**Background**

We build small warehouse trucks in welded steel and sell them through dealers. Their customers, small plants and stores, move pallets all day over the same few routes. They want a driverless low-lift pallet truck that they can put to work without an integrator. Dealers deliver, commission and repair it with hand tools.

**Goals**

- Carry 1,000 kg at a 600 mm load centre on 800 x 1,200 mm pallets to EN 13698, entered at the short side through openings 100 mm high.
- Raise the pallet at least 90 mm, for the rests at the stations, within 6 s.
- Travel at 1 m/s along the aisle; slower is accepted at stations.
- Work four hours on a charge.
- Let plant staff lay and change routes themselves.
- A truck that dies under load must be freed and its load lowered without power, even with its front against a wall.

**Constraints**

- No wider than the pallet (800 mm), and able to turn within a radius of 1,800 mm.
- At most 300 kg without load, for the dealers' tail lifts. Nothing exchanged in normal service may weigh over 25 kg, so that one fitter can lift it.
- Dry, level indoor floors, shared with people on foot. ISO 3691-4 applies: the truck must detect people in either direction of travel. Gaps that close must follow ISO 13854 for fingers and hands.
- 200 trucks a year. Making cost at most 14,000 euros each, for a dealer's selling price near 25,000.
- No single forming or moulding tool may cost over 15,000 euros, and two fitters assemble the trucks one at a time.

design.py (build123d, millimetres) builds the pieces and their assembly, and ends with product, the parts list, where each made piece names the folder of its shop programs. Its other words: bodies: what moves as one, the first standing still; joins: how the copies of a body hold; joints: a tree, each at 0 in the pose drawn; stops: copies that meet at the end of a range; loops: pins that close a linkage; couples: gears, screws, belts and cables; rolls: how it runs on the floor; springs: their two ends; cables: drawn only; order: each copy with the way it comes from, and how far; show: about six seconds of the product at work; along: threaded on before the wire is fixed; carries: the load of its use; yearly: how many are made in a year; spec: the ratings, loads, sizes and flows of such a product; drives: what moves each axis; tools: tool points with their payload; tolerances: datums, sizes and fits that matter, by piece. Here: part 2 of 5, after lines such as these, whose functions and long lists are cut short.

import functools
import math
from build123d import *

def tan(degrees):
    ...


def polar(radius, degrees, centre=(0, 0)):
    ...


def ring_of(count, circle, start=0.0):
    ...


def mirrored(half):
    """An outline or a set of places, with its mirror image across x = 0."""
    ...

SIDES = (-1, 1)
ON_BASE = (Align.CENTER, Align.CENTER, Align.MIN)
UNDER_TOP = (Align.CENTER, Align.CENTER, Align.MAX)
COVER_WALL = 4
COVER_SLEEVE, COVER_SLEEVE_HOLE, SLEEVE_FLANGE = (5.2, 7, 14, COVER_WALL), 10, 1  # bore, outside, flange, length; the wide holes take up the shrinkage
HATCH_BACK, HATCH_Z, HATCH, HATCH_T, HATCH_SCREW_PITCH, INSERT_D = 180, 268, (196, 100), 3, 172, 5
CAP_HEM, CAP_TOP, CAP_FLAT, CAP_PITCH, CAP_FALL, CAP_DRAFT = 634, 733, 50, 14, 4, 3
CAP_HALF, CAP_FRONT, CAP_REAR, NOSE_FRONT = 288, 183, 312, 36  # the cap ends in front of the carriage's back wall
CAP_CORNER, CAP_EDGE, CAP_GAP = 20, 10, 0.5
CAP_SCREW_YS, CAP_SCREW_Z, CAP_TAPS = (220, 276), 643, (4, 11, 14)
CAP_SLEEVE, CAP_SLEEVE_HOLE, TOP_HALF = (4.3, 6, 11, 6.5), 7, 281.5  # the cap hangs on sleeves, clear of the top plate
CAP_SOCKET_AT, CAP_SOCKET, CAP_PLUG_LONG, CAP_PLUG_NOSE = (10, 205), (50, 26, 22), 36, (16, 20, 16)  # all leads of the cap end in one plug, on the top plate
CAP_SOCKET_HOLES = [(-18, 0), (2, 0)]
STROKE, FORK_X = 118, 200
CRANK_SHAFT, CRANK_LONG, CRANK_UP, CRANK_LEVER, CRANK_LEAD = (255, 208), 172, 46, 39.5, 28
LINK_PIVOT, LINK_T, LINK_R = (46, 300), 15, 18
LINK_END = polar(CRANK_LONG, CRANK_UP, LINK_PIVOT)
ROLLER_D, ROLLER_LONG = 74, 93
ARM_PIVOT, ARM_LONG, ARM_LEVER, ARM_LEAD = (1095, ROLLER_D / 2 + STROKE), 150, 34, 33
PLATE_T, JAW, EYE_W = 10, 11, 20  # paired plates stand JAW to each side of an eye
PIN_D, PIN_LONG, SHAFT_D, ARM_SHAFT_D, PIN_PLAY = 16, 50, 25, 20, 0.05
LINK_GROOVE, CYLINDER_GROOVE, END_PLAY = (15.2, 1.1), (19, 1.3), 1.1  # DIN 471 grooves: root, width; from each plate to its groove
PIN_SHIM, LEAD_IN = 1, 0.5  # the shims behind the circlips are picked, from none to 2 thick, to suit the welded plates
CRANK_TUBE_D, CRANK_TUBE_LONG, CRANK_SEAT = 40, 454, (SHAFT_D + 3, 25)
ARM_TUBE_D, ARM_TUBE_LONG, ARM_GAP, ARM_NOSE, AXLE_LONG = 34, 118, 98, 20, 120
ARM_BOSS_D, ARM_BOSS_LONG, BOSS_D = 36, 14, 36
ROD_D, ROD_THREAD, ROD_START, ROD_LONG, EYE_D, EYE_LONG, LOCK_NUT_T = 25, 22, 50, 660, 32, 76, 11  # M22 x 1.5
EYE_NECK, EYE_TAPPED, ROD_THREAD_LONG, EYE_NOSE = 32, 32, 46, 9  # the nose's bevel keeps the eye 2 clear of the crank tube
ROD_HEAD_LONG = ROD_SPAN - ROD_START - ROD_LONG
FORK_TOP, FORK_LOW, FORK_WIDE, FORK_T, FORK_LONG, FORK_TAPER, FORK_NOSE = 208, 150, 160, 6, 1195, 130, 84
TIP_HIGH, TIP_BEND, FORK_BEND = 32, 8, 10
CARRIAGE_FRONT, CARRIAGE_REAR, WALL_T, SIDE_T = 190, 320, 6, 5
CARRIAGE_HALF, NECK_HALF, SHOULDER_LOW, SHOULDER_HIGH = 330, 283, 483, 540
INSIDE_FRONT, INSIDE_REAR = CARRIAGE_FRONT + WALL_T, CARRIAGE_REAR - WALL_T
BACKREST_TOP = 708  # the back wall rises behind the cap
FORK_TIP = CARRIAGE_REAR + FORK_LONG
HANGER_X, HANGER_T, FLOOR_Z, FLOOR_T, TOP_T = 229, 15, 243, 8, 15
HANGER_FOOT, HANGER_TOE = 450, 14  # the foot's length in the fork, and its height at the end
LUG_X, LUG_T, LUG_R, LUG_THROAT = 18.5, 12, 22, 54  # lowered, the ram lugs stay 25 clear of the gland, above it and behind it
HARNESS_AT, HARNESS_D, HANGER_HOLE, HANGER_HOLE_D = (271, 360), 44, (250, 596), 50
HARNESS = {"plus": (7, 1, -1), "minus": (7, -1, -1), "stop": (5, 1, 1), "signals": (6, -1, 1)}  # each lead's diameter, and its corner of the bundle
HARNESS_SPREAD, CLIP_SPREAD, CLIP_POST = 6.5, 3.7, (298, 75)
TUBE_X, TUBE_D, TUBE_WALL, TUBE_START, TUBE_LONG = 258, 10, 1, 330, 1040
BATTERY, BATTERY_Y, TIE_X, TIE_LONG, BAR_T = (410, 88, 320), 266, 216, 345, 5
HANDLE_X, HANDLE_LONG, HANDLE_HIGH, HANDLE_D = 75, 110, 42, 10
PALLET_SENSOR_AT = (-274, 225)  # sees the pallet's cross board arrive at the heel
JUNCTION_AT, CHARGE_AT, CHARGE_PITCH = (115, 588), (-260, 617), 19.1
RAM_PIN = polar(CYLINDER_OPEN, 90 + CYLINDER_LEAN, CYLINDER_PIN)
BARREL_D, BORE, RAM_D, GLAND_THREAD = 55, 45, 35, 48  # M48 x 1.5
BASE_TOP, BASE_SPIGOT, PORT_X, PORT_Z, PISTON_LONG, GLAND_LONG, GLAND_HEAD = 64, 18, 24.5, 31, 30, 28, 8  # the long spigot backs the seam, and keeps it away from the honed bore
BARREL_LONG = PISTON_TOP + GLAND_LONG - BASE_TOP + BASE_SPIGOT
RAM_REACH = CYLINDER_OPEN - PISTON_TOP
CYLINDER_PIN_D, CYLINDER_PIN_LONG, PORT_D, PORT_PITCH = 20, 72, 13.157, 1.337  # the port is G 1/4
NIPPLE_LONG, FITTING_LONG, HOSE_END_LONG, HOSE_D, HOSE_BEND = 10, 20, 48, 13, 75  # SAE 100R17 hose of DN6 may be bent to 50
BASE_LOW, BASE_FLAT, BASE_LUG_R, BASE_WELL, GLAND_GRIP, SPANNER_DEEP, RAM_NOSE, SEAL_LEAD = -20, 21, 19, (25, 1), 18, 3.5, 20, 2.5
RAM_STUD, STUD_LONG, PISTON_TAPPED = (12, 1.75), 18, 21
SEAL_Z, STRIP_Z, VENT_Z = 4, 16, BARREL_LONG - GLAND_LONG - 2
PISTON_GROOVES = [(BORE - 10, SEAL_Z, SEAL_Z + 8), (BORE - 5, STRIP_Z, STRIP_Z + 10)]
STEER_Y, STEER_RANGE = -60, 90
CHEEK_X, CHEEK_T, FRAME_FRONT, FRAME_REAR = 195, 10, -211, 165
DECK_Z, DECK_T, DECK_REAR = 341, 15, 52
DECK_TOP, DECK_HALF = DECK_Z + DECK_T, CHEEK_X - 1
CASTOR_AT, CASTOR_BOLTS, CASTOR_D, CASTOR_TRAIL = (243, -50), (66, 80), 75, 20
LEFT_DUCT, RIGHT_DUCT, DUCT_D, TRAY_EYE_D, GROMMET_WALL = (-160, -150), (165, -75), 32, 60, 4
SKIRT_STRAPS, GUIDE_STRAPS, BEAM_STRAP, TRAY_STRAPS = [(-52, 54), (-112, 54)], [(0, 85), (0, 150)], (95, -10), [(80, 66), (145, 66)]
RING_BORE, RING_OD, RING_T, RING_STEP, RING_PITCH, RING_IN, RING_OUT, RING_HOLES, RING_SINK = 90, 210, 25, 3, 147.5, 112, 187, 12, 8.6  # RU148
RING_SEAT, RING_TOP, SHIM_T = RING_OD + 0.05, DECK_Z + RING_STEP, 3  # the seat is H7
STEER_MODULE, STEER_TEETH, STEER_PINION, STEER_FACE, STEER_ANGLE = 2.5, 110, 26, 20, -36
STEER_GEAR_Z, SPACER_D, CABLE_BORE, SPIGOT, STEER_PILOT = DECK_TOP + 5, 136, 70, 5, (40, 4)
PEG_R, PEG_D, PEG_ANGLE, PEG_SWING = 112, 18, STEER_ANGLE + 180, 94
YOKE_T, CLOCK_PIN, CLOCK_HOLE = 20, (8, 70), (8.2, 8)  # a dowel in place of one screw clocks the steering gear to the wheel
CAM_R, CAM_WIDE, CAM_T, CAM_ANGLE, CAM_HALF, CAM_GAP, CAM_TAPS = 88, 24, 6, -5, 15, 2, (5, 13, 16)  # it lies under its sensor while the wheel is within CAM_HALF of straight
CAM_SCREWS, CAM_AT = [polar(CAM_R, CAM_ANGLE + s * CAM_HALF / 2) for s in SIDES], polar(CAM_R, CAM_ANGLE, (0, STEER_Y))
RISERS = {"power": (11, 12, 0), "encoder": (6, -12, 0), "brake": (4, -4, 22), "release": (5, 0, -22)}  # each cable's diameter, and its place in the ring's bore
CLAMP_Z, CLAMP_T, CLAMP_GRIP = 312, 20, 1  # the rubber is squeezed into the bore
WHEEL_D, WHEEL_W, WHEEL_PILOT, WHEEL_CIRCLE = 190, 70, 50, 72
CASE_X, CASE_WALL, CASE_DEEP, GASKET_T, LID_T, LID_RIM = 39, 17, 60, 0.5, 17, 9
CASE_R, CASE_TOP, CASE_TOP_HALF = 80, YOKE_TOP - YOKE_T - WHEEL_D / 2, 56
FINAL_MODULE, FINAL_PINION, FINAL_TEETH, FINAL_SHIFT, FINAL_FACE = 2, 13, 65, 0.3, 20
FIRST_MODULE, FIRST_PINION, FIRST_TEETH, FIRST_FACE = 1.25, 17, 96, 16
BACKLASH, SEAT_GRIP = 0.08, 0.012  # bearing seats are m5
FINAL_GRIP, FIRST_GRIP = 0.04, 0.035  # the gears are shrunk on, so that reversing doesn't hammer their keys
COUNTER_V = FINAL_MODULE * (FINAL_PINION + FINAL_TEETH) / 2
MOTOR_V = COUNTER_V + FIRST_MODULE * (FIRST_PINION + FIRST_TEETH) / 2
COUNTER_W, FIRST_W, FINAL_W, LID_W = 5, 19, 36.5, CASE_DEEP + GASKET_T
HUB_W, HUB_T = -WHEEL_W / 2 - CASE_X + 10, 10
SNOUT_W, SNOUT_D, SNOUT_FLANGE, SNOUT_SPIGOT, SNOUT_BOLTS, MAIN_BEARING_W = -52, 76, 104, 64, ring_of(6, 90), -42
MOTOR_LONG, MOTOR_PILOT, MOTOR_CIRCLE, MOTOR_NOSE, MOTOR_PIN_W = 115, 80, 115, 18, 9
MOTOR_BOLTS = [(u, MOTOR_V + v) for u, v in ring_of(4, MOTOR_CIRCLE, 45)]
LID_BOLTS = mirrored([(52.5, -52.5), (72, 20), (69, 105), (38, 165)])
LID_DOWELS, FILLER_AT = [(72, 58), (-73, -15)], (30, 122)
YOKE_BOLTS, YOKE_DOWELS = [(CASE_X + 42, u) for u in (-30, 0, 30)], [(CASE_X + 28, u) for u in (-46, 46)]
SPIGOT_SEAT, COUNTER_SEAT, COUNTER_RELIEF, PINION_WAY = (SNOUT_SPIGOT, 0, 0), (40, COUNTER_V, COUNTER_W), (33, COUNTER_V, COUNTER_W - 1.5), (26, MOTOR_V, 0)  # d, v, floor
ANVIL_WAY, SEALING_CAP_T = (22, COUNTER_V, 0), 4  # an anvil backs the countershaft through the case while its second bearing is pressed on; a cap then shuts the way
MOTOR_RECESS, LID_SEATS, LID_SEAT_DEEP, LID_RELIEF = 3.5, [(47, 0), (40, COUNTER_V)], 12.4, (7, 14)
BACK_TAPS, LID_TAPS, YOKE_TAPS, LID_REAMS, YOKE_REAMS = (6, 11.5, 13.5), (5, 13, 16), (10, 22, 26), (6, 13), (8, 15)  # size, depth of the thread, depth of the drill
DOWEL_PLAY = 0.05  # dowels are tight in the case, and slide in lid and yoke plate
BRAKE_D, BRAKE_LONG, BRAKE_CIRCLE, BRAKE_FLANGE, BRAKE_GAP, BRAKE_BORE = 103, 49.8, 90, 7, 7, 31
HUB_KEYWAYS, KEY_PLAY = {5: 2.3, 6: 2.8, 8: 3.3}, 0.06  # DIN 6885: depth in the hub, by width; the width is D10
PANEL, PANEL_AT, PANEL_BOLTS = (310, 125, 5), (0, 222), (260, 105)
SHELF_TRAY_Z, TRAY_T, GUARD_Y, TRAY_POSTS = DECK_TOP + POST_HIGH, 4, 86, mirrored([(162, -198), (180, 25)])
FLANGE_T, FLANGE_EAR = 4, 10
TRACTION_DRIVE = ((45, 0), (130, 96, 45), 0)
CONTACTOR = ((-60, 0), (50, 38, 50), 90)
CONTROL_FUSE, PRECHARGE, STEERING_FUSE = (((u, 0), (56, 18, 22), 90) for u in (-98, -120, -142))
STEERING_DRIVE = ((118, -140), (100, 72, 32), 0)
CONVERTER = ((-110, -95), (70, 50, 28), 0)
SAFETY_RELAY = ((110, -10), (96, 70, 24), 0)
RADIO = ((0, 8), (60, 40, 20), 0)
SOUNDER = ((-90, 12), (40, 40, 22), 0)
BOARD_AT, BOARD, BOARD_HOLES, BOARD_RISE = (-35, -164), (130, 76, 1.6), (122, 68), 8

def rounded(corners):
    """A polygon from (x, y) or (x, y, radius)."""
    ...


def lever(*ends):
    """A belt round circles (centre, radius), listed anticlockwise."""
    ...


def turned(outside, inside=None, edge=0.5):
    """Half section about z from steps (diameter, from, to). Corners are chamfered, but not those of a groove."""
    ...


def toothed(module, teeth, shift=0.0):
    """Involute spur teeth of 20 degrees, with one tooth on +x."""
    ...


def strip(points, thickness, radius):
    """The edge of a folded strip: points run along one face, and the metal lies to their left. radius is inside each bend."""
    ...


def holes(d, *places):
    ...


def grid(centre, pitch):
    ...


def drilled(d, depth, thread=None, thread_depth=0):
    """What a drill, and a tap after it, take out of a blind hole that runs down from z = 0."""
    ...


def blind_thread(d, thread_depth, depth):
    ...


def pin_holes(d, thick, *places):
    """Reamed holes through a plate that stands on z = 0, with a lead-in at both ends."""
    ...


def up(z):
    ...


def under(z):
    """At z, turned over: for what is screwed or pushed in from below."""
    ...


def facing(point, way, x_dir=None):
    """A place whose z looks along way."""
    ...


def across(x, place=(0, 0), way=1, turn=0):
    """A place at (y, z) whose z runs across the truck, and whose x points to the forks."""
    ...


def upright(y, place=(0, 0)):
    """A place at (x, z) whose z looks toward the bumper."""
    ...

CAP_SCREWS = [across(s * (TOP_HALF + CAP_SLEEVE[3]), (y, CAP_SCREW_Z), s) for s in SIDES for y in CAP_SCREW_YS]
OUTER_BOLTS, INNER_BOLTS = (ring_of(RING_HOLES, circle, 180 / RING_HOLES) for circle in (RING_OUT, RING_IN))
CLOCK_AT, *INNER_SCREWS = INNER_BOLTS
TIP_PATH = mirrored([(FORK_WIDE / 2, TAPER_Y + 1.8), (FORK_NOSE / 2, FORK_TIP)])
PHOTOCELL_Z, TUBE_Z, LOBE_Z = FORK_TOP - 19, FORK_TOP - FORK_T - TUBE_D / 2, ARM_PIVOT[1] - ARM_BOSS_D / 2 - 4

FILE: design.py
def make_fork_tip():
    """A strip that wraps round the fork's end, and rises toward the nose."""
    start, nose = Vector(*TIP_PATH[0], 0), Vector(*TIP_PATH[1], 0)
    run = (nose - start).length - 20
    with BuildPart() as tip:
        with BuildSketch(Plane.XY.offset(FORK_TOP)):
            add(strip(TIP_PATH, FORK_T, TIP_BEND))
        extrude(amount=FORK_LOW - FORK_TOP)
        with BuildSketch(Plane(start, x_dir=nose - start, z_dir=(nose - start).cross(Vector(0, 0, 1)))):
            Polygon((0, FORK_LOW), (run + 40, FORK_LOW), (run + 40, FORK_TOP - TIP_HIGH), (run, FORK_TOP - TIP_HIGH), align=None)
        wedge = extrude(amount=2 * FORK_T, both=True, mode=Mode.SUBTRACT)
        add(mirror(wedge, Plane.YZ, mode=Mode.PRIVATE), mode=Mode.SUBTRACT)
        with Locations((0, FORK_TIP, FORK_TOP - TIP_HIGH)):
            Box(FORK_NOSE, 3 * FORK_T, FORK_TOP, align=UNDER_TOP, mode=Mode.SUBTRACT)
        with Locations(upright(FORK_TIP, (0, PHOTOCELL_Z))):
            Cylinder(6, 3 * FORK_T, mode=Mode.SUBTRACT)
    return tip.part


def make_cable_tube():
    with BuildPart() as tube:
        with BuildSketch():
            Circle(TUBE_D / 2)
            Circle(TUBE_D / 2 - TUBE_WALL, mode=Mode.SUBTRACT)
        extrude(amount=TUBE_LONG)
    return tube.part


def make_arm_boss():
    with BuildPart() as boss:
        revolve(turned([(ARM_BOSS_D, 0, ARM_BOSS_LONG)], [(ARM_SHAFT_D, 0, ARM_BOSS_LONG)]), Axis.Z)
        with Locations((0, 0, ARM_BOSS_LONG / 2)):
            Cylinder(2.5, 2 * ARM_BOSS_D, rotation=(90, 0, 0), mode=Mode.SUBTRACT)
    return boss.part


SIDE_PATH = [(CARRIAGE_HALF, FORK_LOW), (CARRIAGE_HALF, SHOULDER_LOW), (NECK_HALF, SHOULDER_HIGH), (NECK_HALF, CAP_HEM)]


def carriage_outline():
    foot, low, high, top = SIDE_PATH
    return rounded(mirrored([foot, (*low, 3 * SIDE_T), (*high, 2 * SIDE_T), top]))


def make_back_wall():
    """Its top follows the cap's arch, so that a load meets steel, and never the cap."""
    eaves = BACKREST_TOP - (NECK_HALF - CAP_FLAT) * tan(CAP_PITCH)
    with BuildPart() as wall:
        with BuildSketch():
            add(carriage_outline())
            add(rounded(mirrored([(NECK_HALF, CAP_HEM), (NECK_HALF, eaves, CAP_EDGE), (CAP_FLAT, BACKREST_TOP, 300)])))
            with Locations(*[(s * FORK_X, FORK_TOP) for s in SIDES]):
                RectangleRounded(FORK_WIDE + 0.4, FORK_WIDE, FORK_BEND + FORK_T, align=(Align.CENTER, Align.MAX), mode=Mode.SUBTRACT)
            add(holes(12, PALLET_SENSOR_AT), mode=Mode.SUBTRACT)
        extrude(amount=WALL_T)
    return wall.part


CHARGE_SCREWS = [(CHARGE_AT[0] + s * CHARGE_PITCH / 2, CHARGE_AT[1]) for s in SIDES]


def make_front_wall():
    with BuildPart() as wall:
        with BuildSketch():
            add(carriage_outline())
            with Locations((0, FLOOR_Z - 1)):
                RectangleRounded(2 * HANGER_X, FLOOR_Z, 3, align=(Align.CENTER, Align.MAX), mode=Mode.SUBTRACT)  # the crank swings here
            add([holes(HARNESS_D, HARNESS_AT), holes(6.6, JUNCTION_AT), holes(3, *CHARGE_SCREWS)], mode=Mode.SUBTRACT)
        extrude(amount=WALL_T)
    return wall.part


def make_side_wall():
    with BuildPart() as wall:
        with BuildSketch(Plane.XZ):
            add(strip(SIDE_PATH, SIDE_T, 2 * SIDE_T))
        extrude(amount=(INSIDE_REAR - INSIDE_FRONT) / 2, both=True)
        with Locations(across(CARRIAGE_HALF, (0, CRANK_SHAFT[1]))):
            Cylinder(SHAFT_D / 2 + 1, 4 * SIDE_T, mode=Mode.SUBTRACT)
    return wall.part


HANGER_LOW, HANGER_END = CRANK_SHAFT[1] - 32, CARRIAGE_REAR + HANGER_FOOT
TIES = [(s * TIE_X, BATTERY_Y - CRANK_SHAFT[0]) for s in SIDES]
CAP_SEATS = [Pos(0, 0, -CAP_HEM) * p * up(-CAP_SLEEVE[3]) for p in CAP_SCREWS]
SOCKET_SEATS = [(CAP_SOCKET_AT[0] + u, CAP_SOCKET_AT[1] + v) for u, v in CAP_SOCKET_HOLES]


def make_hanger():
    """Wall of the battery bay. It carries the crank's shaft, and its foot tapers out under the fork's top as a rib."""
    y, under = CRANK_SHAFT[0], FORK_TOP - FORK_T
    with BuildPart() as hanger:
        with BuildSketch():
            add(rounded([(INSIDE_FRONT, CAP_HEM), (INSIDE_FRONT, 200, 20), (y - 30, HANGER_LOW, 20), (y + 20, HANGER_LOW, 20), (INSIDE_REAR - 10, FORK_LOW, 20), (400, FORK_LOW, 40),
                         (HANGER_END, under - HANGER_TOE), (HANGER_END, under), (INSIDE_REAR, under), (INSIDE_REAR, CAP_HEM)]))
            with Locations((y, 410)):
                SlotOverall(250, 62, rotation=90, mode=Mode.SUBTRACT)
            add([holes(SHAFT_D, CRANK_SHAFT), holes(HANGER_HOLE_D, HANGER_HOLE)], mode=Mode.SUBTRACT)
        extrude(amount=HANGER_T)
        with Locations(facing((y, CRANK_SHAFT[1], HANGER_T / 2), (0, -1, 0))):
            Cylinder(4, 40, align=ON_BASE, mode=Mode.SUBTRACT)
    return hanger.part


def make_battery_floor():
    with BuildPart() as floor:
        with BuildSketch():
            Rectangle(2 * HANGER_X, INSIDE_REAR - INSIDE_FRONT)
            add(holes(8, *TIES), mode=Mode.SUBTRACT)
        extrude(amount=FLOOR_T)
    return floor.part


def make_top_plate():
    """Takes the ram lugs' thrust across to the hangers, and carries the cap. The battery goes in behind that beam."""
    bay, beam, rear = HANGER_X - 2, BATTERY_Y - BATTERY[1] / 2 - 3, CAP_REAR - (CARRIAGE_FRONT - CAP_FRONT)
    with BuildPart() as plate:
        with BuildSketch():
            add(rounded(mirrored([(bay, beam, 15), (bay, rear), (TOP_HALF, rear, CAP_CORNER - COVER_WALL), (TOP_HALF, CARRIAGE_FRONT, CAP_CORNER - COVER_WALL)])))
            add(holes(4, *SOCKET_SEATS), mode=Mode.SUBTRACT)
        extrude(amount=TOP_T)
        with Locations(*CAP_SEATS):
            add(blind_thread(*CAP_TAPS), mode=Mode.SUBTRACT)
    return plate.part


def make_ram_lug():
    """Reaches forward from the front wall to the ram's pin."""
    y, z = RAM_PIN
    with BuildPart() as lug:
        with BuildSketch():
            add(rounded([(CARRIAGE_FRONT, FLOOR_Z + 10), (CARRIAGE_FRONT, CAP_HEM + 28), (y + 80, z + LUG_R, 40), (y - LUG_R, z + LUG_R, LUG_R - 1), (y - LUG_R, z - LUG_R, LUG_R - 1),
                         (y + LUG_THROAT, z - LUG_R, 16), (CARRIAGE_FRONT - 27, 420, 200), (CARRIAGE_FRONT - 16, FLOOR_Z + 10)]))
        extrude(amount=LUG_T)
        add(pin_holes(CYLINDER_PIN_D, LUG_T, RAM_PIN), mode=Mode.SUBTRACT)
    return lug.part


def make_link_lug():
    reach = CARRIAGE_FRONT - LINK_END[0]
    with BuildPart() as lug:
        with BuildSketch():
            add(rounded([(reach, -32), (reach, 32), (-LINK_R, 14, 14), (-LINK_R, -14, 14)]))
            Circle(6, mode=Mode.SUBTRACT)
        extrude(amount=CHEEK_T)
    return lug.part


def make_battery_bar():
    with BuildPart() as bar:
        with BuildSketch():
            RectangleRounded(2 * TIE_X + 20, 36, 5)
            with Locations(*[(s * HANDLE_X, 0) for s in SIDES]):
                SlotCenterToCenter(HANDLE_LONG, HANDLE_D + 3, mode=Mode.SUBTRACT)
            add(holes(9, *[(s * TIE_X, 0) for s in SIDES]), mode=Mode.SUBTRACT)
        extrude(amount=BAR_T)
    return bar.part


# ---- Lift linkage ----
def make_crank_tube():
    half = CRANK_TUBE_LONG / 2
    with BuildPart() as tube:
        revolve(turned([(CRANK_TUBE_D, -half, half)], [(SHAFT_D + 1, -half, half)]), Axis.Z)
        with Locations(up(half), under(-half)):
            add(drilled(*CRANK_SEAT), mode=Mode.SUBTRACT)
            Cone(CRANK_SEAT[0] / 2, CRANK_SEAT[0] / 2 + 0.5, 0.5, align=UNDER_TOP, mode=Mode.SUBTRACT)
    return tube.part


CRANK_HOLES = [(-CRANK_LONG, 0), polar(CRANK_LEVER, CRANK_LEAD - 90 - CRANK_UP)]


def make_crank_plate():
    """About the crank's shaft, with the long arm along -x."""
    pivot, pin = CRANK_HOLES
    with BuildPart() as plate:
        with BuildSketch():
            add(lever(((0, 0), 30), (pivot, 20), (pin, 17)))
            add(holes(CRANK_TUBE_D + 0.3, (0, 0)), mode=Mode.SUBTRACT)
        extrude(amount=PLATE_T)
        add(pin_holes(PIN_D, PLATE_T, pivot, pin), mode=Mode.SUBTRACT)
    return plate.part


def make_long_shaft():
    with BuildPart() as shaft:
        revolve(turned([(SHAFT_D - PIN_PLAY, -CARRIAGE_HALF, CARRIAGE_HALF)], edge=1), Axis.Z)
    return shaft.part


def grooved_pin(d, long, grip, groove, slot):
    """Half section of a pin with a DIN 471 groove at each end of its grip."""
    d, end, grip = d - PIN_PLAY, long / 2, grip / 2 + END_PLAY
    return turned([(d, -end, -grip - slot), (groove, -grip - slot, -grip), (d, -grip, grip), (groove, grip, grip + slot), (d, grip + slot, end)])


def make_link_pin():
    with BuildPart() as pin:
        revolve(grooved_pin(PIN_D, PIN_LONG, 2 * (JAW + PLATE_T), *LINK_GROOVE), Axis.Z)
    return pin.part


def make_cylinder_pin():
    with BuildPart() as pin:
        revolve(grooved_pin(CYLINDER_PIN_D, CYLINDER_PIN_LONG, 2 * (LUG_X + LUG_T), *CYLINDER_GROOVE), Axis.Z)
    return pin.part


def make_upper_link():
    with BuildPart() as link:
        with BuildSketch():
            with Locations((CRANK_LONG / 2, 0)):
                SlotCenterToCenter(CRANK_LONG, 2 * LINK_R)
        extrude(amount=LINK_T)
        add(pin_holes(PIN_D + 2, LINK_T, (0, 0), (CRANK_LONG, 0)), mode=Mode.SUBTRACT)
    return link.part


def make_rod_eye():
    """Along z from the crank's pin. Screwing it along the rod levels the fork."""
    with BuildPart() as eye:
        r = EYE_D / 2
        revolve(Plane.XZ * rounded([(0, -r), (r - EYE_NOSE, -r), (r, EYE_NOSE - r), (r, EYE_LONG - 1), (r - 1, EYE_LONG), (0, EYE_LONG)]), Axis.Z)
        with Locations(*[(s * (EYE_W / 2 + EYE_D / 2), 0, EYE_NECK) for s in SIDES]):
            Box(EYE_D, 2 * EYE_D, EYE_LONG, align=UNDER_TOP, mode=Mode.SUBTRACT)
        with Locations(across(-EYE_W / 2)):
            add(pin_holes(PIN_D + 2, EYE_W), mode=Mode.SUBTRACT)
        with Locations((0, 0, EYE_LONG)):
            add(drilled(ROD_THREAD - 1.5, EYE_TAPPED + 5, ROD_THREAD, EYE_TAPPED), mode=Mode.SUBTRACT)
    return eye.part


def make_push_rod():
    shoulder = ROD_THREAD_LONG + 4
    with BuildPart() as rod:
        revolve(turned([(ROD_THREAD, 0, ROD_THREAD_LONG), (ROD_THREAD - 2.4, ROD_THREAD_LONG, shoulder), (ROD_D, shoulder, ROD_LONG)], edge=1), Axis.Z)
    return rod.part


def make_rod_head():
    """About the arm's pin, with its neck along -x."""
    with BuildPart() as head:
        with BuildSketch():
            Circle(15)
            Rectangle(ROD_HEAD_LONG, EYE_W, align=(Align.MAX, Align.CENTER))
        extrude(amount=EYE_W)
        add(pin_holes(PIN_D + 2, EYE_W), mode=Mode.SUBTRACT)
    return head.part


def make_arm_tube():
    half = ARM_TUBE_LONG / 2 + 0.5
    with BuildPart() as tube:
        revolve(turned([(ARM_TUBE_D, -half, half)], [(ARM_SHAFT_D + 3, -half, half)]), Axis.Z)
    return tube.part


def make_arm_cheek():
    with BuildPart() as cheek:
        with BuildSketch():
            add(lever(((0, 0), 24), ((ARM_LONG, 0), ARM_NOSE)))
            add([holes(ARM_TUBE_D + 0.3, (0, 0)), holes(ARM_SHAFT_D, (ARM_LONG, 0))], mode=Mode.SUBTRACT)
        extrude(amount=PLATE_T)
        with Locations((ARM_LONG, 0, PLATE_T / 2)):
            Cylinder(2.5, 3 * ARM_NOSE, rotation=(90, 0, 0), mode=Mode.SUBTRACT)  # right through, so that the pin can be driven out
    return cheek.part


def make_arm_lug():
    with BuildPart() as lug:
        with BuildSketch():
            add(lever(((0, 0), 24), ((ARM_LEVER, 0), 15)))
            add(holes(ARM_TUBE_D + 0.3, (0, 0)), mode=Mode.SUBTRACT)
        extrude(amount=PLATE_T)
        add(pin_holes(PIN_D, PLATE_T, (ARM_LEVER, 0)), mode=Mode.SUBTRACT)
    return lug.part


ARM_PIN_X, AXLE_PIN_X = FORK_WIDE / 2 - FORK_T - ARM_BOSS_LONG / 2, ARM_GAP / 2 + PLATE_T / 2


def make_arm_shaft():
    with BuildPart() as shaft:
        revolve(turned([(ARM_SHAFT_D - PIN_PLAY, -FORK_WIDE / 2, FORK_WIDE / 2)], edge=1), Axis.Z)
        with Locations(*[(0, 0, s * ARM_PIN_X) for s in SIDES]):
            Cylinder(2.5, 2 * ARM_SHAFT_D, rotation=(90, 0, 0), mode=Mode.SUBTRACT)
    return shaft.part


def make_roller_axle():
    with BuildPart() as axle:
        revolve(turned([(ARM_SHAFT_D - PIN_PLAY, -AXLE_LONG / 2 + 0.5, AXLE_LONG / 2 - 0.5)]), Axis.Z)
        with Locations(*[(0, 0, s * AXLE_PIN_X) for s in SIDES]):
            Cylinder(2.5, 2 * ARM_SHAFT_D, rotation=(90, 0, 0), mode=Mode.SUBTRACT)
    return axle.part


# ---- Lift cylinder ----
def make_cylinder_base():
    with BuildPart() as base:
        revolve(turned([(BARREL_D, BASE_LOW, BASE_TOP - BASE_SPIGOT), (BORE - 0.1, BASE_TOP - BASE_SPIGOT, BASE_TOP)], edge=1), Axis.Z)
        with Locations(*[(s * (RAM_D + BARREL_D) / 2, 0, BASE_FLAT) for s in SIDES]):
            Box(BARREL_D, 2 * BARREL_D, BARREL_D, align=UNDER_TOP, mode=Mode.SUBTRACT)
        with Locations(across(-RAM_D / 2)):
            add(pin_holes(CYLINDER_PIN_D + 3, RAM_D), mode=Mode.SUBTRACT)
        with Locations((0, 0, BASE_TOP)):
            add([drilled(*BASE_WELL), drilled(6, BASE_TOP - PORT_Z)], mode=Mode.SUBTRACT)  # the well lets the oil under the seated piston
        split(bisect_by=Plane.YZ.offset(-PORT_X))  # the fitting seals on this flat
        with Locations(facing((-PORT_X, 0, PORT_Z), (-1, 0, 0))):
            add(drilled(11.8, PORT_X, PORT_D, 14), mode=Mode.SUBTRACT)
    return base.part


def make_barrel():
    top, grip = BARREL_LONG, BARREL_LONG - GLAND_GRIP
    with BuildPart() as barrel:
        revolve(turned([(BARREL_D, 0, top)], [(BORE, 0, grip - 4), (GLAND_THREAD + 0.6, grip - 4, grip), (GLAND_THREAD, grip, top)]), Axis.Z)
        with Locations((0, 0, grip - 4)):
            Cone(BORE / 2, BORE / 2 + SEAL_LEAD * tan(15), SEAL_LEAD, align=UNDER_TOP, mode=Mode.SUBTRACT)  # lead-in for the piston's seal
        with Locations(facing((0, 0, VENT_Z), (0, 1, 0))):
            Cylinder(1.5, BARREL_D, align=ON_BASE, mode=Mode.SUBTRACT)  # vents the room above the piston
    return barrel.part


SPANNER_HOLES = [facing((s * BARREL_D / 2, 0, GLAND_LONG + GLAND_HEAD / 2), (s, 0, 0)) for s in SIDES]


def make_gland():
    """Guides the ram, and stops the piston at the top of its stroke."""
    top = GLAND_LONG + GLAND_HEAD
    with BuildPart() as gland:
        revolve(turned([(BORE - 0.1, 0, GLAND_LONG - GLAND_GRIP), (GLAND_THREAD, GLAND_LONG - GLAND_GRIP, GLAND_LONG - 3), (GLAND_THREAD - 2.4, GLAND_LONG - 3, GLAND_LONG), (BARREL_D, GLAND_LONG, top)],
                       [(RAM_D, 0, top - 5), (RAM_D + 8, top - 5, top)]), Axis.Z)
        with Locations(*SPANNER_HOLES):
            add(drilled(4, SPANNER_DEEP), mode=Mode.SUBTRACT)
    return gland.part


def make_piston():
    land, (seal, band) = BORE - 0.4, PISTON_GROOVES
    with BuildPart() as piston:
        revolve(turned([(land, 0, seal[1]), seal, (land, seal[2], band[1]), band, (land, band[2], PISTON_LONG)]), Axis.Z)
        with Locations((0, 0, PISTON_LONG)):
            add(blind_thread(RAM_STUD[0], PISTON_TAPPED, PISTON_TAPPED + 3), mode=Mode.SUBTRACT)
    return piston.part


def make_ram():
    with BuildPart() as ram:
        revolve(turned([(RAM_STUD[0], -STUD_LONG, -4), (RAM_STUD[0] - 2.6, -4, 0), (RAM_D - 0.06, 0, RAM_REACH + RAM_NOSE)], edge=1), Axis.Z)
        with Locations((0, 0, RAM_REACH)):
            Cylinder(CYLINDER_PIN_D / 2 + 1.5, 2 * RAM_D, rotation=(0, 90, 0), mode=Mode.SUBTRACT)
    return ram.part


# ---- Steered drive ----
def case_outline():
    with BuildSketch(mode=Mode.PRIVATE) as outline:
        Circle(CASE_R)
        add(rounded(mirrored([(CASE_R, 0), (CASE_R, 100, 60), (CASE_TOP_HALF, CASE_TOP, 6)])))
        split(bisect_by=Plane.XZ.offset(CASE_R - 3), keep=Keep.BOTTOM)
    return outline.sketch


def gear_room():
    with BuildSketch(mode=Mode.PRIVATE) as room:
        for v, radius in ((0, 68.5), (COUNTER_V, 64), (MOTOR_V, 22)):
            with Locations((0, v)):
                Circle(radius)
    return room.sketch


def make_gear_case():
    with BuildPart() as case:
        extrude(case_outline(), CASE_DEEP)
        extrude(Pos(0, 0, CASE_WALL) * gear_room(), CASE_DEEP, mode=Mode.SUBTRACT)
        for d, v, floor in (SPIGOT_SEAT, COUNTER_SEAT, COUNTER_RELIEF, PINION_WAY, ANVIL_WAY):
            extrude(up(floor) * holes(d, (0, v)), CASE_WALL, mode=Mode.SUBTRACT)
        with Locations((0, COUNTER_V)):
            Cone(ANVIL_WAY[0] / 2 + LEAD_IN, ANVIL_WAY[0] / 2, LEAD_IN, align=ON_BASE, mode=Mode.SUBTRACT)
        extrude(holes(MOTOR_PILOT, (0, MOTOR_V)), MOTOR_RECESS, mode=Mode.SUBTRACT)
        with Locations(*[facing((*p, 0), (0, 0, -1)) for p in (*MOTOR_BOLTS, *SNOUT_BOLTS)]):
            add(blind_thread(*BACK_TAPS), mode=Mode.SUBTRACT)  # blind, so that no grease passes
        with Locations(*[(*p, CASE_DEEP) for p in LID_BOLTS]):
            add(blind_thread(*LID_TAPS), mode=Mode.SUBTRACT)
        with Locations(*[(*p, CASE_DEEP) for p in LID_DOWELS]):
            add(drilled(*LID_REAMS), mode=Mode.SUBTRACT)
        for places, hole in ((YOKE_BOLTS, blind_thread(*YOKE_TAPS)), (YOKE_DOWELS, drilled(*YOKE_REAMS))):
            with Locations(*[facing((u, CASE_TOP, x - CASE_X), (0, 1, 0)) for x, u in places]):
                add(hole, mode=Mode.SUBTRACT)
    return case.part


def make_gasket():
    with BuildPart() as gasket:
        with BuildSketch():
            add(case_outline())
            add([gear_room(), holes(5.5, *LID_BOLTS), holes(6.2, *LID_DOWELS)], mode=Mode.SUBTRACT)
        extrude(amount=GASKET_T)
    return gasket.part


def lid_boss():
    return lever(((0, 0), 32), ((0, COUNTER_V), 28))


def make_gear_lid():
    with BuildPart() as lid:
        with BuildSketch():
            add(case_outline())
            add([holes(5.5, *LID_BOLTS), holes(LID_REAMS[0] + DOWEL_PLAY, *LID_DOWELS), holes(10, FILLER_AT)], mode=Mode.SUBTRACT)
        extrude(amount=LID_RIM)
        extrude(lid_boss(), LID_T)
        for d, v in LID_SEATS:
            extrude(holes(d, (0, v)), LID_SEAT_DEEP, mode=Mode.SUBTRACT)
            extrude(holes(d - LID_RELIEF[0], (0, v)), LID_RELIEF[1], mode=Mode.SUBTRACT)
    return lid.part


def make_axle_housing():
    """Carries the main bearing into the dish of the wheel; z = 0 seats on the case."""
    clip, seat = MAIN_BEARING_W - 2.15, MAIN_BEARING_W + 16
    with BuildPart() as housing:
        revolve(turned([(SNOUT_D, SNOUT_W, -10), (SNOUT_FLANGE, -10, 0), (SNOUT_SPIGOT - 0.03, 0, 10)],
                       [(62, SNOUT_W, clip), (65, clip, MAIN_BEARING_W), (62, MAIN_BEARING_W, seat), (54, seat, 10)]), Axis.Z)
        extrude(holes(6.6, *SNOUT_BOLTS), -10, mode=Mode.SUBTRACT)
    return housing.part


def keyseat(d, width, long, deep, middle):
    """A DIN 6885 keyway in the +x side of a shaft."""
    with BuildPart(mode=Mode.PRIVATE) as seat:
        with BuildSketch(Plane.YZ.offset(d / 2 - deep)):
            with Locations((0, middle)):
                SlotOverall(long, width, rotation=90)
        extrude(amount=2 * deep)
    return seat.part


def keyed_bore(d, width):
    with BuildSketch(mode=Mode.PRIVATE) as bore:
        Circle(d / 2)
        Rectangle(d / 2 + HUB_KEYWAYS[width], width + KEY_PLAY, align=(Align.MIN, Align.CENTER))
    return bore.sketch


FINAL_KEY, FIRST_KEY = (28, 8, 26, 4, FINAL_W + FINAL_FACE / 2), (20, 6, 14, 3.5, FIRST_W + FIRST_FACE / 2)  # both keys end inside their gears

def make_wheel_axle():
    flange, clip, gear = HUB_W + HUB_T, MAIN_BEARING_W + 16, FINAL_W + FINAL_FACE
    with BuildPart() as axle:
        revolve(turned([(WHEEL_PILOT - 0.04, HUB_W - 8, HUB_W), (92, HUB_W, flange), (40, flange, MAIN_BEARING_W), (30 + SEAT_GRIP, MAIN_BEARING_W, clip), (28.6, clip, clip + 1.6),
                        (29.8, clip + 1.6, FINAL_W), (27.4, FINAL_W, FINAL_W + 1.5), (FINAL_KEY[0] + FINAL_GRIP, FINAL_W + 1.5, gear), (26.6, gear, gear + 1.6), (27.97, gear + 1.6, LID_W),
                        (25 + SEAT_GRIP, LID_W, LID_W + 12)]), Axis.Z)
        extrude(Pos(0, 0, HUB_W) * holes(10, *ring_of(4, WHEEL_CIRCLE)), HUB_T, mode=Mode.SUBTRACT)
        add(keyseat(*FINAL_KEY), mode=Mode.SUBTRACT)
    return axle.part


def make_final_gear():
    with BuildPart() as gear:
        with BuildSketch():
            add(toothed(FINAL_MODULE, FINAL_TEETH, -FINAL_SHIFT))
            add(keyed_bore(*FINAL_KEY[:2]), mode=Mode.SUBTRACT)
        extrude(amount=FINAL_FACE - 0.1)
    return gear.part


def make_first_gear():
    with BuildPart() as gear:
        with BuildSketch():
            add(toothed(FIRST_MODULE, FIRST_TEETH))
            add(keyed_bore(*FIRST_KEY[:2]), mode=Mode.SUBTRACT)
        extrude(amount=FIRST_FACE)
    return gear.part


COUNTER_TEETH = (FIRST_W + FIRST_FACE, LID_W - 1.5)


def make_countershaft():
    low, high = COUNTER_TEETH
    with BuildPart() as shaft:
        revolve(turned([(17 + SEAT_GRIP, COUNTER_W, FIRST_W), (FIRST_KEY[0] + FIRST_GRIP, FIRST_W, low), (21, low, LID_W), (17 + SEAT_GRIP, LID_W, LID_W + 12)]), Axis.Z)
        extrude(Pos(0, 0, low) * toothed(FINAL_MODULE, FINAL_PINION, FINAL_SHIFT), high - low)
        add(keyseat(*FIRST_KEY), mode=Mode.SUBTRACT)
    return shaft.part


def make_motor_pinion():
    """Plugs into the motor's hollow shaft, and is pinned there."""
    with BuildPart() as pinion:
        revolve(turned([(11.98, -6, MOTOR_NOSE + 1)]), Axis.Z)
        extrude(Pos(0, 0, MOTOR_NOSE) * toothed(FIRST_MODULE, FIRST_PINION), FIRST_FACE + 2)
        with Locations((0, 0, MOTOR_PIN_W)):
            Cylinder(2, 20, rotation=(90, 0, 0), mode=Mode.SUBTRACT)
    return pinion.part


def make_yoke_plate():
    with BuildPart() as plate:
        with BuildSketch():
            add(lever(((0, 0), 70), ((CASE_X + CASE_DEEP - 14, -44), 14), ((CASE_X + CASE_DEEP - 14, 44), 14)))
            add([holes(RING_BORE, (0, 0)), holes(8, *INNER_SCREWS), holes(CLOCK_PIN[0], CLOCK_AT), holes(YOKE_REAMS[0] + DOWEL_PLAY, *YOKE_DOWELS)], mode=Mode.SUBTRACT)
        extrude(amount=YOKE_T)
        with Locations(*[(*p, YOKE_T) for p in YOKE_BOLTS]):
            CounterSinkHole(11 / 2, 22.4 / 2, counter_sink_angle=90)
    return plate.part


def make_yoke_shim():
    """Keeps the yoke plate off the slewing ring's fixed half."""
    with BuildPart() as shim:
        with BuildSketch():
            Circle(SPACER_D / 2)
            add([holes(RING_BORE + 0.5, (0, 0)), holes(9, *INNER_BOLTS)], mode=Mode.SUBTRACT)
        extrude(amount=SHIM_T)
    return shim.part


def make_spacer_ring():
    """Centres yoke plate, slewing ring and steering gear on each other; z = 0 lies on the ring."""
    low, high, pilot = -RING_T - SHIM_T - SPIGOT, STEER_GEAR_Z - RING_TOP, RING_BORE - 0.04
    with BuildPart() as ring:
        revolve(turned([(pilot, low, 0), (SPACER_D, 0, high), (pilot, high, high + SPIGOT)], [(CABLE_BORE, low, high + SPIGOT)], edge=1), Axis.Z)
        extrude(holes(9, *INNER_BOLTS), high, mode=Mode.SUBTRACT)
    return ring.part


def stop_slot():
    with BuildSketch(mode=Mode.PRIVATE) as slot:
        SlotArc(Edge.make_three_point_arc(*(polar(PEG_R, PEG_ANGLE + k * PEG_SWING) for k in (-1, 0, 1))), PEG_D + 2)
    return slot.sketch


def make_steering_gear():
    with BuildPart() as gear:
        with BuildSketch():
            add(toothed(STEER_MODULE, STEER_TEETH))
            add([holes(RING_BORE, (0, 0)), holes(9, *INNER_SCREWS), stop_slot()], mode=Mode.SUBTRACT)
        extrude(amount=STEER_FACE)
        with Locations(Pos(*CLOCK_AT) * under(0)):
            add(drilled(*CLOCK_HOLE), mode=Mode.SUBTRACT)  # blind, so that the gear takes its screws in one position only
        with Locations(*[(*p, STEER_FACE) for p in CAM_SCREWS]):
            add(blind_thread(*CAM_TAPS), mode=Mode.SUBTRACT)
    return gear.part


def make_steering_cam():
    """A sector on the steering gear, about its axis."""
    with BuildPart() as cam:
        with BuildSketch():
            Circle(CAM_R + CAM_WIDE / 2)
            Circle(CAM_R - CAM_WIDE / 2, mode=Mode.SUBTRACT)
            Polygon((0, 0), *[polar(2 * CAM_R, CAM_ANGLE + s * CAM_HALF) for s in SIDES], align=None, mode=Mode.INTERSECT)
        extrude(amount=CAM_T)
        with Locations(*[(*p, CAM_T) for p in CAM_SCREWS]):
            CounterSinkHole(5.5 / 2, 11.2 / 2, counter_sink_angle=90)
    return cam.part


def make_steering_pinion():
    with BuildPart() as pinion:
        with BuildSketch():
            add(toothed(STEER_MODULE, STEER_PINION))
            add(keyed_bore(*STEER_KEY[:2]), mode=Mode.SUBTRACT)
        extrude(amount=STEER_FACE + 4)
    return pinion.part


# ---- Plates for the electrics ----
def unit_holes(unit):
    """Screws of a flanged unit, about its own middle: four on a wide one, two on a narrow one."""
    long, wide, _ = unit[1]
    return grid((0, 0), (long + FLANGE_EAR, wide - 16)) if wide > 70 else [(s * (long + FLANGE_EAR) / 2, 0) for s in SIDES]


def unit_place(unit):
    return Pos(*unit[0]) * Rot(0, 0, unit[2])


def unit_screws(*units):
    return [unit_place(u) * Pos(*p) for u in units for p in unit_holes(u)]


PANEL_UNITS, TRAY_UNITS = [TRACTION_DRIVE, CONTACTOR, CONTROL_FUSE, PRECHARGE, STEERING_FUSE], [STEERING_DRIVE, CONVERTER, SAFETY_RELAY, RADIO, SOUNDER]


def make_controller_plate():
    with BuildPart() as plate:
        with BuildSketch():
            RectangleRounded(*PANEL[:2], 5)
            add([holes(6.6, *grid((0, 0), PANEL_BOLTS)), holes(4, *unit_screws(*PANEL_UNITS))], mode=Mode.SUBTRACT)
        extrude(amount=PANEL[2])
    return plate.part


TRAY_PATH = [(GUARD_Y, DECK_TOP + 2 - SHELF_TRAY_Z), (GUARD_Y, TRAY_T), (-207, TRAY_T)]


def make_electronics_tray():
    """Its rear edge is folded down as a guard behind the steering gear."""
    with BuildPart() as tray:
        with BuildSketch(Plane.YZ):
            add(strip(TRAY_PATH, TRAY_T, TRAY_T))
        extrude(amount=190, both=True)
        with BuildSketch():
            add(rounded(mirrored([(190, -207, 6), (190, 37, 6), (160, 37, 6), (160, GUARD_Y + 5)])))
            add([holes(TRAY_EYE_D, (0, STEER_Y)), holes(DUCT_D, LEFT_DUCT, RIGHT_DUCT), holes(6.6, *TRAY_POSTS), holes(4, *unit_screws(*TRAY_UNITS)),
                 holes(3, *grid(BOARD_AT, BOARD_HOLES)), holes(5, *TRAY_STRAPS), holes(12, CAM_AT)], mode=Mode.SUBTRACT)
        extrude(amount=50, both=True, mode=Mode.INTERSECT)
    return tray.part


def make_control_board():
    with BuildPart() as board:
        with BuildSketch():
            Rectangle(*BOARD[:2])
            add(holes(3.2, *grid((0, 0), BOARD_HOLES)), mode=Mode.SUBTRACT)
        extrude(amount=BOARD[2])
    return board.part


# ---- Standard parts ----
CAP_HEADS = {3: (5.5, 2.5), 4: (7, 3), 5: (8.5, 4), 6: (10, 5), 8: (13, 6), 10: (16, 8)}  # ISO 4762: head, key
BUTTON_HEADS = {4: (7.6, 2.5), 5: (9.5, 3), 6: (10.5, 4), 8: (14, 5)}  # ISO 7380


def hexagon(flats, z=0):
    with BuildSketch(Plane.XY.offset(z), mode=Mode.PRIVATE) as sketch:
        RegularPolygon(flats / 2, 6, major_radius=False)
    return sketch.sketch


def shank(d, length):
    return [(0, -length), (d / 2 - 0.4, -length), (d / 2, 0.4 - length)]


def make_cap_screw(d, length):
    head, key = CAP_HEADS[d]
    with BuildPart() as screw:
        revolve(Plane.XZ * rounded([*shank(d, length), (d / 2, 0), (head / 2, 0), (head / 2, 0.9 * d), (head / 2 - 0.1 * d, d), (0, d)]), Axis.Z)
        extrude(hexagon(key, d), -0.55 * d, mode=Mode.SUBTRACT)
    return screw.part


def make_button_screw(d, length):
    head, key = BUTTON_HEADS[d]
    with BuildPart() as screw:
        revolve(Plane.XZ * rounded([*shank(d, length), (d / 2, 0), (head / 2, 0), (head / 2, 0.1 * d), (0.38 * head, 0.42 * d, 0.6 * d), (0.4 * d, 0.55 * d), (0, 0.55 * d)]), Axis.Z)
        extrude(hexagon(key, 0.55 * d), -0.35 * d, mode=Mode.SUBTRACT)
    return screw.part


def make_countersunk_screw(d, length):
    with BuildPart() as screw:
        revolve(Plane.XZ * rounded([*shank(d, length), (d / 2, -0.62 * d), (1.12 * d, 0), (0, 0)]), Axis.Z)
        extrude(hexagon(0.6 * d), -0.44 * d, mode=Mode.SUBTRACT)
    return screw.part


def make_thumb_screw():
    """DIN 653, M4 x 8; its knurl is left off"""
    with BuildPart() as screw:
        revolve(turned([(4, -8, 0), (16, 0, 3.5)], edge=0.4), Axis.Z)
    return screw.part


def make_wheel_bolt():
    with BuildPart() as bolt:
        revolve(Plane.XZ * rounded([*shank(10, 20), (5, 0), (0, 0)]), Axis.Z)
        extrude(hexagon(16), 6.4)
    return bolt.part


def make_set_screw():
    with BuildPart() as screw:
        revolve(turned([(8, -16, 0)]), Axis.Z)
        extrude(hexagon(4), -6, mode=Mode.SUBTRACT)
    return screw.part


def make_shoulder_screw():
    with BuildPart() as screw:
        revolve(turned([(12, -LINK_T - 19, -LINK_T - 5), (9.6, -LINK_T - 5, -LINK_T - 1), (PIN_D - 0.04, -LINK_T - 1, 0), (24, 0, 10)]), Axis.Z)
        extrude(hexagon(8, 10), -6, mode=Mode.SUBTRACT)
    return screw.part


def make_nut(d, flats, high):
    with BuildPart() as nut:
        extrude(hexagon(flats), high)
        extrude(holes(d, (0, 0)), high, mode=Mode.SUBTRACT)
    return nut.part


def make_lock_nut(d, flats, high):
    with BuildPart() as nut:
        extrude(hexagon(flats), 0.74 * high)
        Cylinder(flats / 2 - 0.5, high, align=ON_BASE)
        extrude(holes(d, (0, 0)), high, mode=Mode.SUBTRACT)
    return nut.part


def make_standoff(d, flats, high, stud):
    with BuildPart() as standoff:
        extrude(hexagon(flats), high)
        Cylinder(d / 2, stud, align=UNDER_TOP)
        with Locations((0, 0, high)):
            Cylinder(d / 2, 2 * d, align=UNDER_TOP, mode=Mode.SUBTRACT)
    return standoff.part


def make_pin(d, long):
    with BuildPart() as pin:
        revolve(turned([(d, 0, long)], edge=0.6), Axis.Z)
    return pin.part


def make_tie_rod():
    with BuildPart() as rod:
        revolve(turned([(8, -TIE_LONG, 0)], edge=0.6), Axis.Z)
    return rod.part


def make_spring_pin(d, long):
    with BuildPart() as pin:
        revolve(turned([(d, -long / 2, long / 2)], [(0.62 * d, -long / 2, long / 2)], edge=0.3), Axis.Z)
        Box(d, 0.15 * d, long, align=(Align.MIN, Align.CENTER, Align.CENTER), mode=Mode.SUBTRACT)
    return pin.part


def make_ring(bore, outside, wide):
    """A bush, shim, washer or sleeve."""
    with BuildPart() as ring:
        Cylinder(outside / 2, wide, align=ON_BASE)
        Cylinder(bore / 2, wide, align=ON_BASE, mode=Mode.SUBTRACT)
    return ring.part


def make_insert():
    with BuildPart() as insert:
        Cylinder(INSERT_D / 2, COVER_WALL, align=UNDER_TOP)
        Cylinder(2, COVER_WALL, align=UNDER_TOP, mode=Mode.SUBTRACT)
    return insert.part


def make_wear_strip():
    with BuildPart() as ring:
        add(make_ring(BORE - 5, BORE - 0.06, 9.7))
        Box(BORE, 2, 20, align=(Align.MIN, Align.CENTER, Align.CENTER), mode=Mode.SUBTRACT)
    return ring.part


def make_flanged_sleeve(bore, outside, flange, long):
    """Takes the screw's force past the plastic; its flange stands on z = 0."""
    with BuildPart() as sleeve:
        revolve(turned([(outside, -long, 0), (flange, 0, SLEEVE_FLANGE)], [(bore, -long, SLEEVE_FLANGE)], edge=0.15), Axis.Z)
    return sleeve.part


def make_flanged_bush():
    with BuildPart() as bush:
        revolve(turned([(SHAFT_D + 3, -20, 0), (35, 0, 1.5)], [(SHAFT_D, -20, 1.5)], edge=0.3), Axis.Z)
    return bush.part


def make_circlip(groove, wide, thick):
    """DIN 471; with a negative width, DIN 472."""
    middle = groove / 2 + wide / 2
    with BuildPart() as clip:
        with BuildSketch():
            Circle(middle + abs(wide) / 2)
            Circle(middle - abs(wide) / 2, mode=Mode.SUBTRACT)
            with Locations(*[polar(groove / 2 + 1.05 * wide, s * 17) for s in SIDES]):
                Circle(0.6 * abs(wide))
                Circle(0.3 * abs(wide), mode=Mode.SUBTRACT)
            Polygon((0, 0), polar(groove, -5), polar(groove, 5), align=None, mode=Mode.SUBTRACT)
        extrude(amount=thick)
    return clip.part


def make_key(d, width, long, deep, middle):
    """DIN 6885 A, as it lies in its keyway."""
    with BuildPart() as key:
        with BuildSketch(Plane.YZ.offset(d / 2 - deep)):
            with Locations((0, middle)):
                SlotOverall(long, width, rotation=90)
        extrude(amount=width)
    return key.part


def make_square_key(width, high, long):
    """DIN 6885 B: it fills the straight part of its keyway, and bears over its whole length."""
    with BuildPart() as key:
        Box(long, width, high, align=ON_BASE)
        chamfer(key.edges(), 0.3)
    return key.part


def make_inner_ring(bore, outside, wide):
    return make_ring(bore, bore + 0.32 * (outside - bore), wide)


def make_outer_ring(bore, outside, wide):
    with BuildPart() as ring:
        revolve(turned([(outside, 0, wide)], [(bore + 0.32 * (outside - bore) + 0.6, 0, wide)], edge=0.3), Axis.Z)
    return ring.part


def make_lip_seal(bore, outside, wide, flare=0):
    """A U in section, open toward +z. Free, each lip stands out by the flare."""
    low, high = bore / 2, outside / 2
    lip = 0.3 * (high - low)
    with BuildPart() as seal:
        revolve(Plane.XZ * rounded([(low, 0), (high, 0), (high + flare, wide), (high - lip + flare, wide), (high - lip, 0.4 * wide),
                                    (low + lip, 0.4 * wide), (low + lip - flare, wide), (low - flare, wide)]), Axis.Z)
    return seal.part


def make_sealing_cap(d, wide):
    """A rubber-covered steel cup, open toward +z."""
    with BuildPart() as cap:
        revolve(turned([(d, 0, wide)]), Axis.Z)
        extrude(up(1.5) * holes(d - 3, (0, 0)), wide, mode=Mode.SUBTRACT)
    return cap.part


def make_grommet(hole, bore, panel):
    lip = hole + (hole - bore) / 2
    with BuildPart() as grommet:
        revolve(turned([(lip, -panel - 2, -panel), (hole, -panel, 0), (lip + 2, 0, 2)], [(bore, -panel - 2, 2)]), Axis.Z)
    return grommet.part


def make_tube_bush():
    """Lines the mouth of a cable tube, and grips the lead."""
    with BuildPart() as bush:
        revolve(turned([(TUBE_D - 2 * TUBE_WALL, -8, 0), (TUBE_D - 0.4, 0, 3)], [(4, -8, 3)], edge=0.4), Axis.Z)
    return bush.part


def make_lining(hole, panel):
    """A large grommet, with a thin wall and small lips."""
    with BuildPart() as grommet:
        revolve(turned([(hole + 3, -panel - 2, -panel), (hole, -panel, 0), (hole + 6, 0, 2)], [(hole - 2 * GROMMET_WALL, -panel - 2, 2)]), Axis.Z)
    return grommet.part


def make_harness_grommet():
    """Grips each lead of the harness in a hole of its own."""
    with BuildPart() as grommet:
        revolve(turned([(HARNESS_D + 4, -WALL_T - 4, -WALL_T), (HARNESS_D, -WALL_T, 0), (HARNESS_D + 6, 0, 4)]), Axis.Z)
        for d, *corner in HARNESS.values():
            with Locations(tuple(HARNESS_SPREAD * c for c in corner)):
                Cylinder(d / 2, 6 * WALL_T, mode=Mode.SUBTRACT)
    return grommet.part


def make_cable_clamp():
    """A split rubber plug in the spacer ring: the cables turn with the drive, and pull on no gland."""
    with BuildPart() as clamp:
        revolve(turned([(CABLE_BORE + CLAMP_GRIP, 0, CLAMP_T)], edge=1), Axis.Z)
        for d, x, y in RISERS.values():
            extrude(holes(d, (x, y)), CLAMP_T, mode=Mode.SUBTRACT)
    return clamp.part


STRAP_W, STRAP_T, STRAP_HEAD, STRAP_HOLE, STRAP_EYE_T = 4.8, 1.3, (5.6, 10.6, 8), 5.3, 1.9


def strap_middle(bundle):
    """The axis of a cable tie's bundle: how far from its screw, and how far off the wall."""
    return STRAP_HOLE + STRAP_HEAD[0] + (bundle + STRAP_T) / 2, (bundle + STRAP_T + STRAP_HEAD[2]) / 2


def make_cable_tie(bundle):
    """Its screw eye lies on z = 0, and the bundle runs along y."""
    reach = bundle / 2 + STRAP_T
    with BuildPart() as tie:
        with BuildSketch():
            Circle(STRAP_HOLE)
            Rectangle(STRAP_HOLE + 1, 1.4 * STRAP_HOLE, align=(Align.MIN, Align.CENTER))
            Circle(STRAP_HOLE / 2, mode=Mode.SUBTRACT)
        extrude(amount=STRAP_EYE_T)
        with Locations((STRAP_HOLE, 0)):
            Box(*STRAP_HEAD, align=(Align.MIN, Align.CENTER, Align.MIN))
        with BuildSketch(Plane.XZ), Locations(strap_middle(bundle)):
            Circle(reach)
            Rectangle(reach, reach, align=(Align.MAX, Align.MAX))
            Circle(bundle / 2, mode=Mode.SUBTRACT)
        extrude(amount=STRAP_W / 2, both=True)
    return tie.part


P_CLIP_D = 18  # diameter of the cable, pipe or hose that it holds
P_CLIP_W = 15  # width of the steel band
P_CLIP_T = 1  # thickness of the band
P_CLIP_LINER = 1.8  # thickness of the rubber under the band
P_CLIP_BEND = 1.5  # inner radius of the upper leg's bend
P_CLIP_HOLE = 6.4  # screw hole
P_CLIP_HX = 17.0  # from the bundle's axis to the screw
P_CLIP_END = 24.5  # from the bundle's axis to the legs' end
P_CLIP_RUN = 7.85  # straight rubber on the lower leg
P_CLIP_ARC = 296  # how far the rubber goes round the loop
P_CLIP_WIDE = 17.4  # width over the rubber


def make_p_clip_band():
    r, b = P_CLIP_D / 2 + P_CLIP_LINER + P_CLIP_T / 2, P_CLIP_BEND + P_CLIP_T / 2  # to the middle of the band: the loop, the upper leg's bend
    zl, zu = r + P_CLIP_T / 2, 1.5 * P_CLIP_T + 0.2
    fall = math.asin((zl - zu - b) / (r + b))
    xb = (r + b) * math.cos(fall)
    deg = math.degrees(fall)
    with BuildPart() as band:
        with BuildLine(Plane.XZ) as path:
            Line((P_CLIP_END, P_CLIP_T / 2), (0, P_CLIP_T / 2))
            CenterArc((0, zl), r, -90, -270 - deg)
            CenterArc((xb, zu + b), b, 180 - deg, 90 + deg)
            Line((xb, zu), (P_CLIP_END, zu))
        with BuildSketch(Plane(origin=(P_CLIP_END, 0, P_CLIP_T / 2), x_dir=(0, 1, 0), z_dir=(-1, 0, 0))):
            Rectangle(P_CLIP_W, P_CLIP_T)
        sweep(path=path.line)
        with Locations((P_CLIP_HX, 0)):
            Cylinder(P_CLIP_HOLE / 2, 10, mode=Mode.SUBTRACT)
        fillet(band.edges().filter_by(Axis.Z).group_by(Axis.X)[-1], 0.4 * P_CLIP_W)  # the legs' rounded ends
    return band.part


def make_p_clip_liner():
    r = P_CLIP_D / 2 + P_CLIP_LINER  # the band's inside
    zl = r + P_CLIP_T
    with BuildPart() as liner:
        with BuildSketch(Plane.YZ) as channel:  # a channel that grips the band's edges
            with Locations((0, (P_CLIP_T + P_CLIP_LINER - 0.8) / 2)):
                Rectangle(P_CLIP_WIDE, P_CLIP_T + P_CLIP_LINER + 0.8)
            with Locations((0, P_CLIP_T / 2)):
                Rectangle(P_CLIP_W + 0.1, P_CLIP_T + 0.1, mode=Mode.SUBTRACT)
            with Locations((0, -0.5)):
                Rectangle(P_CLIP_W - 4, 1.2, mode=Mode.SUBTRACT)
        extrude(amount=P_CLIP_RUN)
        revolve(channel.sketch, axis=Axis((0, 0, zl), (0, 1, 0)), revolution_arc=P_CLIP_ARC)
        split(bisect_by=Plane.XY)  # the screw presses the lips flat on the face below
    return liner.part


def make_filler_plug():
    with BuildPart() as plug:
        revolve(turned([(10, -8, 0), (14, 0, 3)]), Axis.Z)
        extrude(hexagon(5, 3), -5, mode=Mode.SUBTRACT)
    return plug.part


def make_port_fitting():
    with BuildPart() as fitting:
        extrude(hexagon(19, 2), 7)
        revolve(turned([(PORT_D, -12, 0), (18, 0, 3), (PORT_D, 3, FITTING_LONG)], edge=0.3), Axis.Z)
        Cylinder(3, 2 * FITTING_LONG, mode=Mode.SUBTRACT)
    return fitting.part


def make_hose_end():
    """Swivel nut and crimped ferrule; the nipple's end seats on z = 0."""
    start, end = 1 - NIPPLE_LONG, HOSE_END_LONG - NIPPLE_LONG
    with BuildPart() as fitting:
        extrude(hexagon(19, start), 16)
        revolve(turned([(11, start + 16, start + 21), (HOSE_D + 4, start + 21, end)]), Axis.Z)
        extrude(holes(PORT_D, (0, 0)), start, mode=Mode.SUBTRACT)
        extrude(holes(5, (0, 0)), end, mode=Mode.SUBTRACT)
    return fitting.part


# ---- Bought units of the running gear ----
B6203, B6204, B6206, B6005 = (17, 40, 12), (20, 47, 14), (30, 62, 16), (25, 47, 12)
TYRE_SEAT, ROLLER_SEAT, CASTOR_SEAT, CASTOR_W, CASTOR_PLATE, CASTOR_HEAD = 150, 58, 55, 35, 6, 53
CASTOR_DROP, CASTOR_RISE, CASTOR_POT, CASTOR_STEM, CASTOR_COLLAR = 5, 8, (62, 42), 50, (54, 3)
CASTOR_SPRING = (4.5, 44.5, 39, 51.5)  # wire, outside, fitted and free length: 250 N on a level floor, 150 N over a hollow, 410 N at the upper stop; the rest stays on the drive wheel
COLLAR_Z, SPRING_Z = -CASTOR_PLATE - CASTOR_RISE - CASTOR_COLLAR[1], -CASTOR_PLATE - CASTOR_SPRING[2]
BRAKE_SCREWS = ring_of(3, BRAKE_CIRCLE, -90)
MOTOR_GLANDS, MOTOR_GLAND_V = {name: (RISERS[name][1] - CASE_X, d) for name, d in (("power", 18), ("encoder", 12))}, 60
STEER_MOTOR_LONG, STEER_SHOULDER, STEER_KEY = 175, DECK_T + 3, (14, 5, 20, 3, DECK_T + 15)


def make_tyre(seat, d, wide):
    with BuildPart() as tyre:
        revolve(Plane.XZ * rounded([(seat / 2, -wide / 2), (d / 2, -wide / 2, 4), (d / 2, wide / 2, 4), (seat / 2, wide / 2)]), Axis.Z)
    return tyre.part


def make_wheel_centre():
    half = WHEEL_W / 2
    with BuildPart() as centre:
        revolve(turned([(TYRE_SEAT, -half, half)], [(WHEEL_PILOT, -half, 10 - half), (TYRE_SEAT - 18, 10 - half, half)], edge=1), Axis.Z)
        extrude(holes(11, *ring_of(4, WHEEL_CIRCLE)), -half, mode=Mode.SUBTRACT)
    return centre.part


def make_roller_core():
    half, seat = ROLLER_LONG / 2, ROLLER_LONG / 2 - B6204[2]
    with BuildPart() as core:
        revolve(turned([(ROLLER_SEAT, -half, half)], [(B6204[1] - 0.025, -half, -seat), (41, -seat, seat), (B6204[1] - 0.025, seat, half)]), Axis.Z)
    return core.part


def make_castor_mount():
    """Hangs from z = 0; the pot guides the stem, and stops its collar both ways."""
    (d, deep), step = CASTOR_POT, COLLAR_Z - CASTOR_DROP
    with BuildPart() as mount:
        with BuildSketch():
            RectangleRounded(*[b + 20 for b in CASTOR_BOLTS], 8)
            add(holes(9, *grid((0, 0), CASTOR_BOLTS)), mode=Mode.SUBTRACT)
        extrude(amount=-CASTOR_PLATE)
        revolve(turned([(d, -deep, -CASTOR_PLATE)], [(CASTOR_STEM, -deep, step), (CASTOR_COLLAR[0], step, -CASTOR_PLATE)]), Axis.Z)
    return mount.part


def make_castor_stem():
    """A cup that holds the spring; its floor carries the swivel bearing."""
    top = COLLAR_Z + CASTOR_COLLAR[1]
    with BuildPart() as stem:
        revolve(turned([(CASTOR_STEM - 0.1, -CASTOR_HEAD, COLLAR_Z), (CASTOR_COLLAR[0] - 0.1, COLLAR_Z, top)], [(24.1, -CASTOR_HEAD, SPRING_Z), (CASTOR_SPRING[1] + 1, SPRING_Z, top)]), Axis.Z)
    return stem.part


def make_castor_spring():
    wire, outside, fitted, _ = CASTOR_SPRING
    return make_ring(outside - 2 * wire, outside, fitted)
